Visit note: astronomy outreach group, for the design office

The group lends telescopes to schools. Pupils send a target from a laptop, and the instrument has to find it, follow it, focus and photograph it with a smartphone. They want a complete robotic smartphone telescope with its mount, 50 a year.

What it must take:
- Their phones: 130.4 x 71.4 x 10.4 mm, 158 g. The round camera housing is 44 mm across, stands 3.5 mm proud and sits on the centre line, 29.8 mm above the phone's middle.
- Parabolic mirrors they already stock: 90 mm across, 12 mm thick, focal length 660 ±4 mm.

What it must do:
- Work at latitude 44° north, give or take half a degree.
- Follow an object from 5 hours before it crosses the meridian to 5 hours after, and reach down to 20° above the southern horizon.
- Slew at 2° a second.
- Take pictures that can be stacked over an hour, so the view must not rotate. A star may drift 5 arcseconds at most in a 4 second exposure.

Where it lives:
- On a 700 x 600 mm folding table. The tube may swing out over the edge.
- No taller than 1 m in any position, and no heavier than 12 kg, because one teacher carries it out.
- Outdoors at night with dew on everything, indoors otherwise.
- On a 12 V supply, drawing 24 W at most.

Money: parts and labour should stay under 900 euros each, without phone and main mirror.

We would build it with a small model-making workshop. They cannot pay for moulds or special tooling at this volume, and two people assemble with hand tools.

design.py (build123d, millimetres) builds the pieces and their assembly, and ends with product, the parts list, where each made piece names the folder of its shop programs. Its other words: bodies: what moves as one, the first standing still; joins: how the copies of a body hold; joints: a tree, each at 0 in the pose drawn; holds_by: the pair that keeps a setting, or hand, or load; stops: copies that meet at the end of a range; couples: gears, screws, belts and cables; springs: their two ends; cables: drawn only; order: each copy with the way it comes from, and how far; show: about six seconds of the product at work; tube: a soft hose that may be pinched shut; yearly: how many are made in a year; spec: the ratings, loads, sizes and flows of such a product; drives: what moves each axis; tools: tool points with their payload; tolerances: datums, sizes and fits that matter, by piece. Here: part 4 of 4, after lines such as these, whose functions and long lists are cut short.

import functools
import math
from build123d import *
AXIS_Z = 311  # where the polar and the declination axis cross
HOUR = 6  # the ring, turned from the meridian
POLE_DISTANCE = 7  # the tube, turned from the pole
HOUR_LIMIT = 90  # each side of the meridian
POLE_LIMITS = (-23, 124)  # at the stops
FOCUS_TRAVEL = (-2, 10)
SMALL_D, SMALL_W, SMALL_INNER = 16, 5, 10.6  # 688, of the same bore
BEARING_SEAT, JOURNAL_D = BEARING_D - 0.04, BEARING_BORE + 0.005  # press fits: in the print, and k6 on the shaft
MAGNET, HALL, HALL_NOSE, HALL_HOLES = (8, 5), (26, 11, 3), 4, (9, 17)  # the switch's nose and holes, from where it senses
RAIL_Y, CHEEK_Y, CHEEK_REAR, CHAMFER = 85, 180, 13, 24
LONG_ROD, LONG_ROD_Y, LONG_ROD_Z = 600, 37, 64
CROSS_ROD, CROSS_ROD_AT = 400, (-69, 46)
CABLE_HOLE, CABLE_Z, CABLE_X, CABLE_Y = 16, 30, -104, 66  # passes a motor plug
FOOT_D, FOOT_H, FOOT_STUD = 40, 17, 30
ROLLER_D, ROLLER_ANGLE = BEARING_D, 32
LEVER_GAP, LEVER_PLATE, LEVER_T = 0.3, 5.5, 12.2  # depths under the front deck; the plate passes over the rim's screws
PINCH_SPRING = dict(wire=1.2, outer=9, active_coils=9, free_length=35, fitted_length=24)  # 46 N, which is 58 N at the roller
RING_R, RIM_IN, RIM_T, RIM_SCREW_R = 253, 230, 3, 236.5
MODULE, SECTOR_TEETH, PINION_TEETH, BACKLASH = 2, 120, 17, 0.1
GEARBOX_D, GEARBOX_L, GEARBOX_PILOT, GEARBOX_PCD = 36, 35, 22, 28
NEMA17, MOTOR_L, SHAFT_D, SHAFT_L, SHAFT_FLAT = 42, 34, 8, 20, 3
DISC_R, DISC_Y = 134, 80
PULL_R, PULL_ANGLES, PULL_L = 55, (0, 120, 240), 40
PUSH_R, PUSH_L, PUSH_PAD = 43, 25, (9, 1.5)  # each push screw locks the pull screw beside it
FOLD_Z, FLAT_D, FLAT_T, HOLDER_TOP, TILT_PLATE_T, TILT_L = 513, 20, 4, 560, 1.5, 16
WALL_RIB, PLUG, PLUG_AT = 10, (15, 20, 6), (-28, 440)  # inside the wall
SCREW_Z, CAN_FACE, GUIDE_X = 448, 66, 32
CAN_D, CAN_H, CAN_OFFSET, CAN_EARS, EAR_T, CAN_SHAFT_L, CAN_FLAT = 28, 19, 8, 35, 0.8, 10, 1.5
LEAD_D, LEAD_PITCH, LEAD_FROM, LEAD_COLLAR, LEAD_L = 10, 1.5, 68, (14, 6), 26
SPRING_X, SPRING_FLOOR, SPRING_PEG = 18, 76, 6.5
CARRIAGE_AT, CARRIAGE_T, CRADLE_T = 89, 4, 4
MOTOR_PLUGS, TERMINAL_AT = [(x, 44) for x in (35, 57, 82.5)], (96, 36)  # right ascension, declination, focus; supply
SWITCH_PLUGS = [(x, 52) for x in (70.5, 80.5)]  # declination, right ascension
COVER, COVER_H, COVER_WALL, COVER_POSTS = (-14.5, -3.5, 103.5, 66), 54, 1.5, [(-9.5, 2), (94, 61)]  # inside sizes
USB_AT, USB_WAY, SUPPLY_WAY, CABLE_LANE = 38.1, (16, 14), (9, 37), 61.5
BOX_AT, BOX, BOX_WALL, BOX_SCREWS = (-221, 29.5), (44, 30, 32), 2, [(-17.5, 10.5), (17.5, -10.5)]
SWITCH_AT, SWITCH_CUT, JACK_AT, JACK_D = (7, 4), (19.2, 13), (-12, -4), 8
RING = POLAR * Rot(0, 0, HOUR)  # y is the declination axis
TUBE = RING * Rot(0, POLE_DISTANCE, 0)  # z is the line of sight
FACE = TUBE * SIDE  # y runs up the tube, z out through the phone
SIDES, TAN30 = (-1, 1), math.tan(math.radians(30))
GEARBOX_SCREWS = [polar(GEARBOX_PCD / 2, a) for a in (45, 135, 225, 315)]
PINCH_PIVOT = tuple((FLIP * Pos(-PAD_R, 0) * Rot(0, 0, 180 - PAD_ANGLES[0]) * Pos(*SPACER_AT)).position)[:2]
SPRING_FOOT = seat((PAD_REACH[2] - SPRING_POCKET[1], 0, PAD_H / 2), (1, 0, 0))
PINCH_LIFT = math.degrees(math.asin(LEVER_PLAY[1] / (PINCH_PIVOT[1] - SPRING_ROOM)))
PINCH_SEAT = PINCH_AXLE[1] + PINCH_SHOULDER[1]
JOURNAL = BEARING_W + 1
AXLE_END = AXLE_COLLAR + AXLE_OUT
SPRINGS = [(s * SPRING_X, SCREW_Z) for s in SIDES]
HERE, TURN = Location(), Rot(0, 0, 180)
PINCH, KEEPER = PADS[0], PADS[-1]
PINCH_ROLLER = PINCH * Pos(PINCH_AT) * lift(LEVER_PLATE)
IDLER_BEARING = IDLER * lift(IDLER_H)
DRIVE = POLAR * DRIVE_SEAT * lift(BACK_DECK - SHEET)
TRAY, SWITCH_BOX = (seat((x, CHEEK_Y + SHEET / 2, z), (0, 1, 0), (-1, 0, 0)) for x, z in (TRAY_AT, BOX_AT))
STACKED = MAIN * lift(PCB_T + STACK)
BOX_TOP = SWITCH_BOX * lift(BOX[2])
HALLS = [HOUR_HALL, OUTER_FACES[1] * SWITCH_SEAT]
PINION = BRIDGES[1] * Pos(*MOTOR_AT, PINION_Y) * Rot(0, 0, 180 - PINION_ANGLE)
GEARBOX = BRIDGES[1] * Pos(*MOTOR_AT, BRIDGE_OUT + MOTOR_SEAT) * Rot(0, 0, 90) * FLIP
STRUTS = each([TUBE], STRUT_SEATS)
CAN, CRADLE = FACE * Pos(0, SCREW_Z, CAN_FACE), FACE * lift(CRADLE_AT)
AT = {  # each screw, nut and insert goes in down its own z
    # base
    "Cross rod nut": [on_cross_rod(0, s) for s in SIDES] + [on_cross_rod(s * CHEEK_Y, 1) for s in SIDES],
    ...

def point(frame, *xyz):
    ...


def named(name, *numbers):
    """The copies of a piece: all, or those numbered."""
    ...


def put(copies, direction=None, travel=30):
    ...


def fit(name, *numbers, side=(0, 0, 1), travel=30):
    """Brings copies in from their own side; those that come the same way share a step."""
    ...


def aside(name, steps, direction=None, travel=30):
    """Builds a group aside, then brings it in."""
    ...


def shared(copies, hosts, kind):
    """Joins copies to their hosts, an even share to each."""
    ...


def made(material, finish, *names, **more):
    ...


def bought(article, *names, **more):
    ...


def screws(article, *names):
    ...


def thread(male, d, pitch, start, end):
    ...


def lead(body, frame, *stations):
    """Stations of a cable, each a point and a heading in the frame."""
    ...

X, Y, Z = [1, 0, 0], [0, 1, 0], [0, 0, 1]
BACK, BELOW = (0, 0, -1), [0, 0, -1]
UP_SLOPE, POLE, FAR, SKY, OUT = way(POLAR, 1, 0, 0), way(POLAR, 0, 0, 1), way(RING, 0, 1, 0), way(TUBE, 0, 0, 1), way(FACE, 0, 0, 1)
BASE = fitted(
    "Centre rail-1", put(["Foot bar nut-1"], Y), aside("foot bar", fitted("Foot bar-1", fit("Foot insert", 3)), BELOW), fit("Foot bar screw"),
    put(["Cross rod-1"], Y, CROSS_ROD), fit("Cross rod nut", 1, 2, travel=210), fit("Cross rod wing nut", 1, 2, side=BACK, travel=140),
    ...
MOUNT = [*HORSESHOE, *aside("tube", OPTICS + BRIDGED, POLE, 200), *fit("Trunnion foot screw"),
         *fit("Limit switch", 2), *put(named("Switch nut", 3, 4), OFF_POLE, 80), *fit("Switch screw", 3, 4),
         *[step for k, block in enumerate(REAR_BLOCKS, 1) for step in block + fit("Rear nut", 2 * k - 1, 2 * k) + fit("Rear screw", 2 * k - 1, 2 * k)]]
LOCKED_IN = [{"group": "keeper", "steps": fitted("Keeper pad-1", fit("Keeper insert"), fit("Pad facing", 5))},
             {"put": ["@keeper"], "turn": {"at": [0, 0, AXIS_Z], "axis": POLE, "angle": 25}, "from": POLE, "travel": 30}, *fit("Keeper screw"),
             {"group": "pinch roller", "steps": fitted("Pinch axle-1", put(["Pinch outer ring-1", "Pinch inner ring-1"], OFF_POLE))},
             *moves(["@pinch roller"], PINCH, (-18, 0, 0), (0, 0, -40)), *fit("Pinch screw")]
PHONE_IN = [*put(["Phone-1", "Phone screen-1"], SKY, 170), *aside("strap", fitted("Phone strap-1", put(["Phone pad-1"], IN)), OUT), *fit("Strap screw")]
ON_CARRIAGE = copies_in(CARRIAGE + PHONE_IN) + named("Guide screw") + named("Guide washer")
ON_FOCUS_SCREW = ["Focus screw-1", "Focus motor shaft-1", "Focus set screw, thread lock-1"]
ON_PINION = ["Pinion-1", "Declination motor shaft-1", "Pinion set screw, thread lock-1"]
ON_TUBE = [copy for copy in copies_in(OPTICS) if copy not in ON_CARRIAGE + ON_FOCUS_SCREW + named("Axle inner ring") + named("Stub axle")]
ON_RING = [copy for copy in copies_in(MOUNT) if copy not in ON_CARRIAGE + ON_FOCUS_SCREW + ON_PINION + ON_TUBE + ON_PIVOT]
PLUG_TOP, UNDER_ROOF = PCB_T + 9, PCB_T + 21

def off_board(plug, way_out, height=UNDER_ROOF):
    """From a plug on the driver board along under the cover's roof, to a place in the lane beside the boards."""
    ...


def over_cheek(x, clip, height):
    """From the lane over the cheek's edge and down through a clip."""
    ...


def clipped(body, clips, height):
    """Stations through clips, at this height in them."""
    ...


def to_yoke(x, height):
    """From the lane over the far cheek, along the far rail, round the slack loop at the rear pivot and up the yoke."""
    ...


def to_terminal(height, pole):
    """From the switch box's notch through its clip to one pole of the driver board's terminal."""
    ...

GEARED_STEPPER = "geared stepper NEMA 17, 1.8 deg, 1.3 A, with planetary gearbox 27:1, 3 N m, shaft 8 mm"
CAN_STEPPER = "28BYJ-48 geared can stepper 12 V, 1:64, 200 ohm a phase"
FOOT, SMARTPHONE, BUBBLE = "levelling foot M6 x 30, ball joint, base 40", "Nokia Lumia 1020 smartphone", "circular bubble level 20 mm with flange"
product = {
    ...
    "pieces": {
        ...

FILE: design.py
        **made("mild steel S235", "black paint", "Balance weight", "Trim plate"),
        **made("FR4", "black", "Driver board"),
        **bought(f"ROD M5x{CROSS_ROD}", "Cross rod"),
        **bought(f"ROD M5x{LONG_ROD}", "Long rod"),
        **bought("DIN315 M5", "Cross rod wing nut", "Long rod wing nut"),
        **bought("ISO4032 M3", "Deck nut", "Pad nut", "Foot bar nut", "Level nut", "Bracket nut", "Rim nut", "Yoke nut", "Clamp nut", "Trunnion nut",
                 "Switch nut", "Rear nut", "Leaf nut", "Baffle nut", "Deck lock nut"),
        **bought("ISO4032 M4", "Pull nut"),
        **bought("ISO4032 M5", "Cross rod nut", "Long rod nut"),
        **bought("ISO4032 M8", "Idler nut", "Axle nut"),
        **bought("ISO4035 M6", "Foot lock nut"),
        **bought("ISO4035 M8x1", "Socket nut"),
        **screws("ISO4762 M3x8", "Strut screw", "Baffle screw", "Clip screw", "Cover screw"),
        **screws("ISO4762 M3x10", "Foot block screw", "Roller gearbox screw", "Pivot block screw", "Tray screw", "Box screw", "Trunnion foot screw",
                 "Spider screw", "Keeper screw"),
        **screws("ISO4762 M3x16", "Bracket screw", "Yoke screw", "Tilt screw", "Deck lock screw"),
        **screws("ISO4762 M3x20", "Pad screw", "Foot bar screw", "Level screw", "Clamp screw", "Corner screw"),
        **screws("ISO4762 M3x25", "Centre screw", "Board screw", "Rear screw"),
        **bought("ISO4762 M3x12", "Post screw", finish="blackened steel"),
        **bought("ISO4762 M3x40", "Deck screw", finish="blackened steel"),
        **bought("ISO4762 M3x60", "Vane screw", finish="blackened steel"),
        **screws("ISO4762 M4x12", "Weight screw"),
        **screws(f"ISO4026 M4x{PUSH_L}", "Push screw"),
        **screws(f"ISO4762 M4x{PULL_L}", "Pull screw"),
        **screws("ISO4762 M8x25", "Idler bolt"),
        **bought("ISO7089 M3", "Ear washer"),
        **bought("ISO7089 M5", "Guide washer"),
        **bought("ISO7089 M8", "Idler washer"),
        **bought("DIN137 M8", "Axle washer"),
        **screws("ISO7380 M3x6", "Ear screw"),
        **screws("ISO7380 M3x10", "Hub screw", "Body screw", "Cradle screw", "Leaf screw"),
        **screws("ISO7380 M3x12", "Pinion gearbox screw", "Disc screw", "Switch screw"),
        **screws("ISO7380 M3x16", "Rim screw", "Sector hub screw"),
        **screws("ISO7380 M3x20", "Trunnion ear screw"),
        **bought("ISO7380 M4x12", "Tie screw", "Stop screw", "Pinch screw", finish="blackened steel"),
        **bought("ISO7380 M4x20", "Sector screw", finish="blackened steel"),
        **screws("ISO10642 M3x12", "Strap screw"),
        **bought("ISO4026 M3x4", "Focus set screw, thread lock"),
        **bought("ISO4026 M4x5", "Roller set screw, thread lock"),
        **bought("ISO4026 M4x6", "Pinion set screw, thread lock"),
        **bought("INSERT M3x4", "Foot block insert", "Pivot block insert", "Tray insert", "Box insert", "Corner insert", "Trunnion insert", "Hub insert",
                 "Clip insert", "Spider insert", "Holder insert", "Body insert", "Cradle insert", "Keeper insert"),
        **bought("INSERT M5x8", "Guide insert"),
        **bought("INSERT M6x8", "Foot insert"),
        **bought("BEARING 608", "Idler inner ring", "Idler outer ring", "Pivot inner ring", "Pivot outer ring", "Axle inner ring", "Axle outer ring"),
        **bought("BEARING 688", "Pinch inner ring", "Pinch outer ring"),
        **bought("MAGNET 8x5", "Ring magnet", "Disc magnet"),
        **bought("SWITCH rocker", "Power switch"),
        **bought("JACK 5.5x2.1", "Supply socket"),
        **bought(FOOT, "Foot stud", finish="zinc steel", material="steel", grams=11, threads=[thread(True, 6, 1, (0, 0, FOOT_H + FOOT_STUD), (0, 0, FOOT_H))]),
        **bought(FOOT, "Foot pad", finish="black plastic", material="PA6", grams=8),
        **bought(BUBBLE, "Level case", finish="brass", material="brass", grams=14),
        **bought(BUBBLE, "Level vial", finish="#b5c27a plastic", material="acrylic", grams=2),
        **bought(GEARED_STEPPER, "Ascension motor", "Declination motor", finish="blackened steel", material="steel", grams=460,
                 threads=[thread(False, 3, 0.5, (*p, 0), (*p, -7)) for p in GEARBOX_SCREWS]),
        **bought(GEARED_STEPPER, "Ascension motor shaft", "Declination motor shaft", finish="steel", material="steel", grams=12),
        **bought(CAN_STEPPER, "Focus motor", finish="zinc steel", material="steel", grams=38),
        **bought(CAN_STEPPER, "Focus motor shaft", finish="brass", material="brass", grams=2),
        **bought("shoulder screw 6 x 30, M5, ISO 7379, 12.9", "Guide screw", finish="blackened steel", material="steel", grams=10,
                 threads=[thread(True, 5, 0.8, (0, 0, -2.4), (0, 0, -9.5))]),
        **bought("sintered bronze bush 6 x 10 x 16", "Guide bush", finish="bronze", material="sintered bronze", grams=5.3),
        **bought("ptfe washer M10, 10.5 x 20 x 2", "Thrust washer", finish="white plastic", material="ptfe", grams=1),
        **bought("shim ring 8 x 14 x 1, steel, DIN 988", "Pivot shim", finish="steel", material="steel", grams=0.8),
        **bought("neutral-cure silicone adhesive, one dot", "Mirror bed", finish="black rubber", material="silicone", grams=0.5),
        **bought("Hall switch 26 x 11 x 3 with lead, either pole, 6 mT, 5 V 5 mA, open collector", "Limit switch", finish="black plastic", material="PA6", grams=2),
        **bought("parabolic mirror 90 mm, f 660 mm, aluminised", "Primary mirror", finish="chrome", material="glass", grams=180),
        **bought("elliptical flat mirror 20 mm, aluminised", "Secondary mirror", finish="chrome", material="glass", grams=4),
        **bought("achromatic doublet 12.5 mm, f 25 mm, coated 400-700 nm", "Eyepiece lens", finish="clear", material="glass", grams=2),
        **bought(SMARTPHONE, "Phone", finish="#e8dc22 plastic", material="PC", grams=142, prop=True),
        **bought(SMARTPHONE, "Phone screen", finish="#101012 plastic", material="glass", grams=16, prop=True),
        **bought("Arduino Mega 2560 R3 microcontroller board, 7-12 V", "Main board", finish="#1a6f8f plastic", material="FR4", grams=37),
        **bought("Bluetooth serial module HC-05, 5 V 40 mA", "Radio module", finish="#1f4f9f plastic", material="FR4", grams=4),
        **bought("DRV8825 stepper driver module, 8.2-45 V 1.5 A, with socket strips", "Stepper driver", finish="#3b2a5c plastic", material="FR4", grams=3),
        **bought("self-adhesive heat sink 9 x 9 x 5", "Heat sink", finish="aluminium", material="aluminium", grams=0.6),
        **bought("shield pin strip, 10 ways at 2.54", "Long pin header", finish="black plastic", material="PBT", grams=0.6),
        **bought("shield pin strip, 8 ways at 2.54", "Pin header", finish="black plastic", material="PBT", grams=0.5),
        **bought("self-adhesive cable clip 12 x 12, nylon", "Base clip", "Cable clip", finish="black plastic", material="PA6", grams=0.3),
        **bought("cable tie 2.5 x 100, nylon, 80 N", "Cable tie", finish="white plastic", material="PA6", grams=0.3, flexible=True),
        **bought("wire-to-wire plug and socket, 5 ways at 2.5, keyed", "Focus plug", finish="white plastic", material="PA6", grams=1),
        **bought("round spacer M3 x 11, bore 3.2, outside 4.5, nylon", "Board spacer", finish="white plastic", material="PA6", grams=0.1),
        **bought("round spacer M3 x 3, bore 3.2, outside 4.5, nylon", "Short spacer", finish="white plastic", material="PA6", grams=0.03),
    },
    "bodies": {
        "base": ["Centre rail-1"],
        "ring": ON_RING,
        "tube": ON_TUBE,
        "carriage": ON_CARRIAGE,
        "roller": ["Drive roller-1", "Ascension motor shaft-1", "Roller set screw, thread lock-1"],
        "idler": ["Idler outer ring-1"],
        "pinch lever": ["Pinch lever-1", "Pinch axle-1", "Pinch inner ring-1", "Pinch screw-1"],
        "pinch roller": ["Pinch outer ring-1"],
        "pinion": ON_PINION,
        "focus screw": ON_FOCUS_SCREW,
    },
    "joins": [
        *shared(named("Foot block insert"), ["Near foot block-1", "Far foot block-1"], "press"),
        *shared(named("Foot insert"), ["Near foot block-1", "Far foot block-1", "Foot bar-1"], "press"),
        *shared(named("Corner insert"), named("Right corner block") + named("Left corner block"), "press"),
        *[join for insert, host in (("Pivot block insert", "Pivot block"), ("Tray insert", "Controller tray"), ("Box insert", "Switch box"),
                                    ("Trunnion insert", "Trunnion block"), ("Hub insert", "Bearing hub"), ("Clip insert", "Mirror cell"),
                                    ("Spider insert", "Spider block"), ("Holder insert", "Secondary holder"), ("Body insert", "Focuser body"),
                                    ("Guide insert", "Focus carriage"), ("Cradle insert", "Phone cradle"),
                                    ("Axle outer ring", "Bearing hub"), ("Axle inner ring", "Stub axle"),
                                    ("Pivot outer ring", "Pivot block"), ("Pivot inner ring", "Pivot pin"),
                                    ("Keeper insert", "Keeper pad"), ("Pinch inner ring", "Pinch axle"))
          for join in shared(named(insert), named(host), "press")],
        *shared(["Guide bush-1", "Slotted bush-1"], ["Focuser body-1"], "glue"),
        *shared(named("Pad facing"), ["Pinch pad-1", *named("Guide pad"), "Keeper pad-1"], "glue"),
        *shared(named("Ring magnet"), ["Rim-1"], "glue"),
        *shared(named("Disc magnet"), ["Disc-2"], "glue"),
        *[[dot, host, "glue"] for dot in named("Mirror bed") for host in ("Mirror cell-1", "Primary mirror-1")],
        *shared(named("Cable clip"), ["Yoke-1"], "glue"),
        *shared(named("Base clip"), ["Far cheek-1", "Far side rail-1"], "glue"),
        *shared(named("Cable tie"), ["Strut-1"], "tie"),  # shut by its own ratchet
        *shared(named("Push pad"), ["Mirror cell-1"], "glue"),
        *shared(["Long pin header-1", *named("Pin header"), "Radio module-1"], ["Driver board-1"], "solder"),
        *shared(named("Stepper driver"), ["Driver board-1"], "solder"),
        *shared(named("Heat sink"), named("Stepper driver"), "glue"),
        ["Drag pad-1", "Drag leaf-1", "glue"],
        ["Level case-1", "Level block-1", "glue"],
        ["Secondary mirror-1", "Secondary holder-1", "glue"],
        ["Lens ring-1", "Focus carriage-1", "glue"],
        ["Focus nut-1", "Focus carriage-1", "glue"],
        ["Focus plug-1", "Focuser body-1", "glue"],
        ["Phone pad-1", "Phone strap-1", "glue"],
        ["Power switch-1", "Switch box-1", "snap"],
    ],
    "joints": [
        # The ring stands on its two rollers, and the pads press it on its glides; the pivot's bearing takes the thrust and next to no moment.
        {"name": "right ascension", "type": "hinge", "on": "base", "moves": "ring", "at": [0, 0, AXIS_Z], "axis": POLE,
         "range": [s * HOUR_LIMIT - HOUR for s in SIDES]},
        {"name": "declination", "type": "hinge", "on": "ring", "moves": "tube", "at": [0, 0, AXIS_Z], "axis": FAR,
         "range": [limit - POLE_DISTANCE for limit in POLE_LIMITS], "holds_by": ["Drag pad-1", "Disc-2"]},
        {"name": "focus", "type": "slide", "on": "tube", "moves": "carriage", "at": point(CAN, 0, 0, 0), "axis": OUT, "range": list(FOCUS_TRAVEL)},
        {"name": "roller", "type": "hinge", "on": "base", "moves": "roller", "at": point(DRIVE, 0, 0, 0), "axis": POLE},
        {"name": "idler", "type": "hinge", "on": "base", "moves": "idler", "at": point(IDLER_BEARING, 0, 0, 0), "axis": POLE},
        {"name": "pinch", "type": "hinge", "on": "base", "moves": "pinch lever", "at": point(PINCH, *PINCH_PIVOT, LEVER_T / 2), "axis": POLE,
         "range": [0, round(PINCH_LIFT, 2)]},
        {"name": "pinch roller", "type": "hinge", "on": "pinch lever", "moves": "pinch roller", "at": point(PINCH_ROLLER, 0, 0, PINCH_SEAT), "axis": POLE},
        {"name": "pinion", "type": "hinge", "on": "ring", "moves": "pinion", "at": point(PINION, 0, 0, 0), "axis": FAR},
        {"name": "focus screw", "type": "hinge", "on": "tube", "moves": "focus screw", "at": point(CAN, 0, 0, 0), "axis": OUT},
    ],
    "stops": [
        *[{"joint": "declination", "at": limit - POLE_DISTANCE, "between": ["Sector-1", "Stop post-1"]} for limit in POLE_LIMITS],
        {"joint": "pinch", "at": 0, "between": ["Pinch outer ring-1", "Rim-1"]},
        {"joint": "pinch", "at": round(PINCH_LIFT, 2), "between": ["Pinch lever-1", "Pinch pad-1"]},
        {"joint": "focus", "at": FOCUS_TRAVEL[0], "between": ["Focus carriage-1", "Focuser body-1"]},
        {"joint": "focus", "at": FOCUS_TRAVEL[1], "between": ["Guide screw-1", "Guide bush-1"]},
    ],
    "couples": [
        {"follows": "roller", "drive": "right ascension", "ratio": -2 * RING_R / ROLLER_D, "between": ["Drive roller-1", "Split ring-1"], "friction": True},
        {"follows": "idler", "drive": "right ascension", "ratio": -2 * RING_R / ROLLER_D, "between": ["Idler outer ring-1", "Split ring-1"], "friction": True},
        {"follows": "pinch roller", "drive": "right ascension", "ratio": 2 * RIM_IN / SMALL_D, "between": ["Pinch outer ring-1", "Rim-1"], "friction": True},
        {"follows": "pinion", "drive": "declination", "ratio": -SECTOR_TEETH / PINION_TEETH, "between": ["Pinion-1", "Sector-1"]},
        {"follows": "focus screw", "drive": "focus", "ratio": -360 / LEAD_PITCH, "between": ["Focus screw-1", "Focus nut-1"]},
    ],
    "springs": [{"copy": copy, "from": ["tube", point(FACE, *p, SPRING_FLOOR)], "to": ["carriage", point(FACE, *p, CARRIAGE_AT)]}
                for copy, p in zip(named("Focus spring"), SPRINGS)]
    + [{"copy": "Pinch spring-1", "from": ["base", point(PINCH * SPRING_FOOT, 0, 0, 0)],
        "to": ["pinch lever", point(PINCH * SPRING_FOOT, 0, 0, PINCH_SPRING["fitted_length"])]}],
    "drives": [
        {"joint": "right ascension", "by": ["Ascension motor-1", "Ascension motor shaft-1"], "rated": 3, "peak": 4, "speed": 2},  # wet, the roller slips at the peak
        {"joint": "declination", "by": ["Declination motor-1", "Declination motor shaft-1"], "rated": 3, "peak": 6, "speed": 2},  # at 0.4 A the motor stalls at the peak
        {"joint": "focus", "by": ["Focus motor-1", "Focus motor shaft-1"], "rated": 10, "peak": 20, "speed": 0.35},
    ],
    "tools": [{"on": "Phone cradle-1", "at": point(CRADLE, 0, FOLD_Z, CRADLE_T), "payload_kg": 0.158}],

    # Supply: a 12 V 5 A adapter, strong enough to open the fuse, through the supply socket and the power switch, which cuts all drives,
    # to the driver board's terminal.
    # 12 V rail, behind a 2.5 A fuse and a series diode: three DRV8825 drivers and the main board's VIN.
    # 5 V rail, 0.1 A from the main board's regulator: the drivers' logic, the radio module and the two limit switches.
    # Ascension motor, set to 0.4 A: driver A1, plug J2, a short four-core cable over the far cheek.
    # Declination motor, set to 0.4 A: driver A2, plug J3, a four-core cable along the far rail, round the rear pivot and up the yoke.
    # Focus motor, 0.03 A with its common lead left open: driver A3, plug J4, the same way, then through the far axle, up a strut and over
    # its top to the focus plug; this cable is threaded through the axle before its contacts go into their housing.
    # Declination limit switch: input D2, plug J6, a three-core cable beside that motor's. Ascension limit switch: input D3, plug J7,
    # a three-core cable through the far rail. Each trips at both ends of its axis, and the axis homes on one; the focus homes on its inner stop.
    "cables": [
        {"d": 1.6, "finish": "red plastic", "through": lead("base", BOX_TOP, ((*JACK_AT, -13), BACK), ((-4, 0, -25), X), ((SWITCH_AT[0] - 3.5, SWITCH_AT[1], -17), Z))},
        {"d": 1.6, "finish": "red plastic", "through": lead("base", BOX_TOP, ((SWITCH_AT[0] + 3.5, SWITCH_AT[1], -17), BACK), ((0, BOX[1] / 2, -26.5), Y))
         + to_terminal(5.5, -1)},
        {"d": 1.6, "finish": "black plastic", "through": lead("base", BOX_TOP, ((JACK_AT[0], JACK_AT[1] + 2, -13), BACK), ((-2, BOX[1] / 2, -29), Y))
         + to_terminal(3, 1)},
        {"d": 4, "finish": "black rubber", "through": lead("base", STACKED, ((*MOTOR_PLUGS[0], PLUG_TOP), Z), ((21, 46, UNDER_ROOF), (-1, 0.2, 0)))
         + lead("base", TRAY, ((0, 58, 32), (-0.3, 0.2, -1)), ((COVER[0], CABLE_LANE, 8), (-1, 0, -0.1)))
         + lead("base", HERE, ((-58, 190, 102), Z), ((-75, 186, 119), (-0.8, -0.6, 0)))
         + lead("base", DRIVE, ((0, -NEMA17 / 2 - 6, 5 - GEARBOX_L - MOTOR_L), Y))},
        {"d": 2.5, "finish": "black rubber", "through": off_board(SWITCH_PLUGS[1], (20, 64), 18) + over_cheek(20, AT["Base clip"][2], 3)
         + lead("base", HERE, ((CABLE_X - 8, 148, CABLE_Z), (0.1, -1, 0)), ((CABLE_X - 5, RAIL_Y, CABLE_Z), (0, -1, 0)), ((CABLE_X - 18, 72, CABLE_Z + 4), (-1, 0, 0.3)))
         + clipped("base", AT["Base clip"][5:], 3) + lead("base", HERE, ((-186, 56, 76), (-0.3, -0.5, 0.8)))
         + lead("base", HALLS[0], ((HALL[0] - HALL_NOSE, 0, HALL[2] / 2), (-1, 0, 0)))},
        {"d": 2.5, "finish": "black rubber", "through": off_board(SWITCH_PLUGS[0], (15.5, 60), 18) + to_yoke(15.5, 3)
         + lead("ring", RING, ((-14, 116, -120), (-0.3, 0, 1))) + lead("ring", HALLS[1], ((HALL[0] - HALL_NOSE, 0, HALL[2] / 2), (-1, 0, 0)))},
        {"d": 4, "finish": "black rubber", "through": off_board(MOTOR_PLUGS[1], (7, 54)) + to_yoke(7, 10.3)
         + lead("ring", RING, ((-24, 148, -112), (-0.6, 0.6, 0.5))) + lead("ring", GEARBOX, ((0, -NEMA17 / 2 - 6, 5 - GEARBOX_L - MOTOR_L), Y))},
        {"d": 3, "finish": "black rubber", "through": off_board(MOTOR_PLUGS[2], (11.5, 59), UNDER_ROOF + 1) + to_yoke(11.5, 6.3)
         + lead("ring", RING, ((-5, 126, -70), (0, 0, 1)), ((0, 121.5, -13.5), Z), ((0, DISC_Y + AXLE_END, 0), (0, -1, 0)), ((0, DISC_Y - JOURNAL, 0), (0, -1, 0)))
         + lead("tube", TUBE, ((16, 57, 0), X))
         + lead("tube", STRUTS[0], ((4, 15, 5), (1, -0.1, 0.2)), ((20, 4, 15), (0, -0.7, 0.7)), ((8.5, 0, 44), Z), ((8.5, 0, 563), Z),
                ((-4.5, 0, 576), (-1, 0, 0)), ((-17.5, 0, 563), BACK))
         + lead("tube", FACE, ((58, 505, 20), (0, -0.7, 0.7))) + lead("tube", AT["Focus plug"][0], ((0, -PLUG[1] / 2, PLUG[2] / 2), Y))},
        {"d": 3, "finish": "black rubber", "through": lead("tube", AT["Focus plug"][0], ((0, PLUG[1] / 2, PLUG[2] / 2), Y))
         + lead("tube", FACE, ((34, 411, 57), (-1, 0, 0)), ((13, 411, 56), (-1, 0, 0)), ((0, SCREW_Z - CAN_OFFSET - 17, 56), Y))},
    ],
    "order": [*BASE, *aside("mount", MOUNT, UP_SLOPE, 300), *fit("Pivot block screw"), *LOCKED_IN,
              *put(["Controller cover-1"], Y, 70), *fit("Cover screw"), *PHONE_IN],
    "show": [
        {"move": {"right ascension": -50, "declination": 55}, "seconds": 1.6},
        {"move": {"focus": 7}, "seconds": 0.8},
        {"move": {"right ascension": 45}, "seconds": 2, "steady": True},
        {"move": {"right ascension": 0, "declination": 0, "focus": 0}, "seconds": 1.6},
    ],
    # js6 about the journals' drawn size is k6 on 8, the fit of a 608's inner ring
    "tolerances": {piece: {"features": [{"at": [JOURNAL_D / 2, 0, -JOURNAL / 2], "size": "js6"}]} for piece in ("Pivot pin", "Stub axle")}
    | {"Pinch axle": {"features": [{"at": [JOURNAL_D / 2, 0, PINCH_SEAT + SMALL_W / 2], "size": "js6"}]}},
    "spec": {"grams": 9500, "volts": 12, "watts": 24},
}
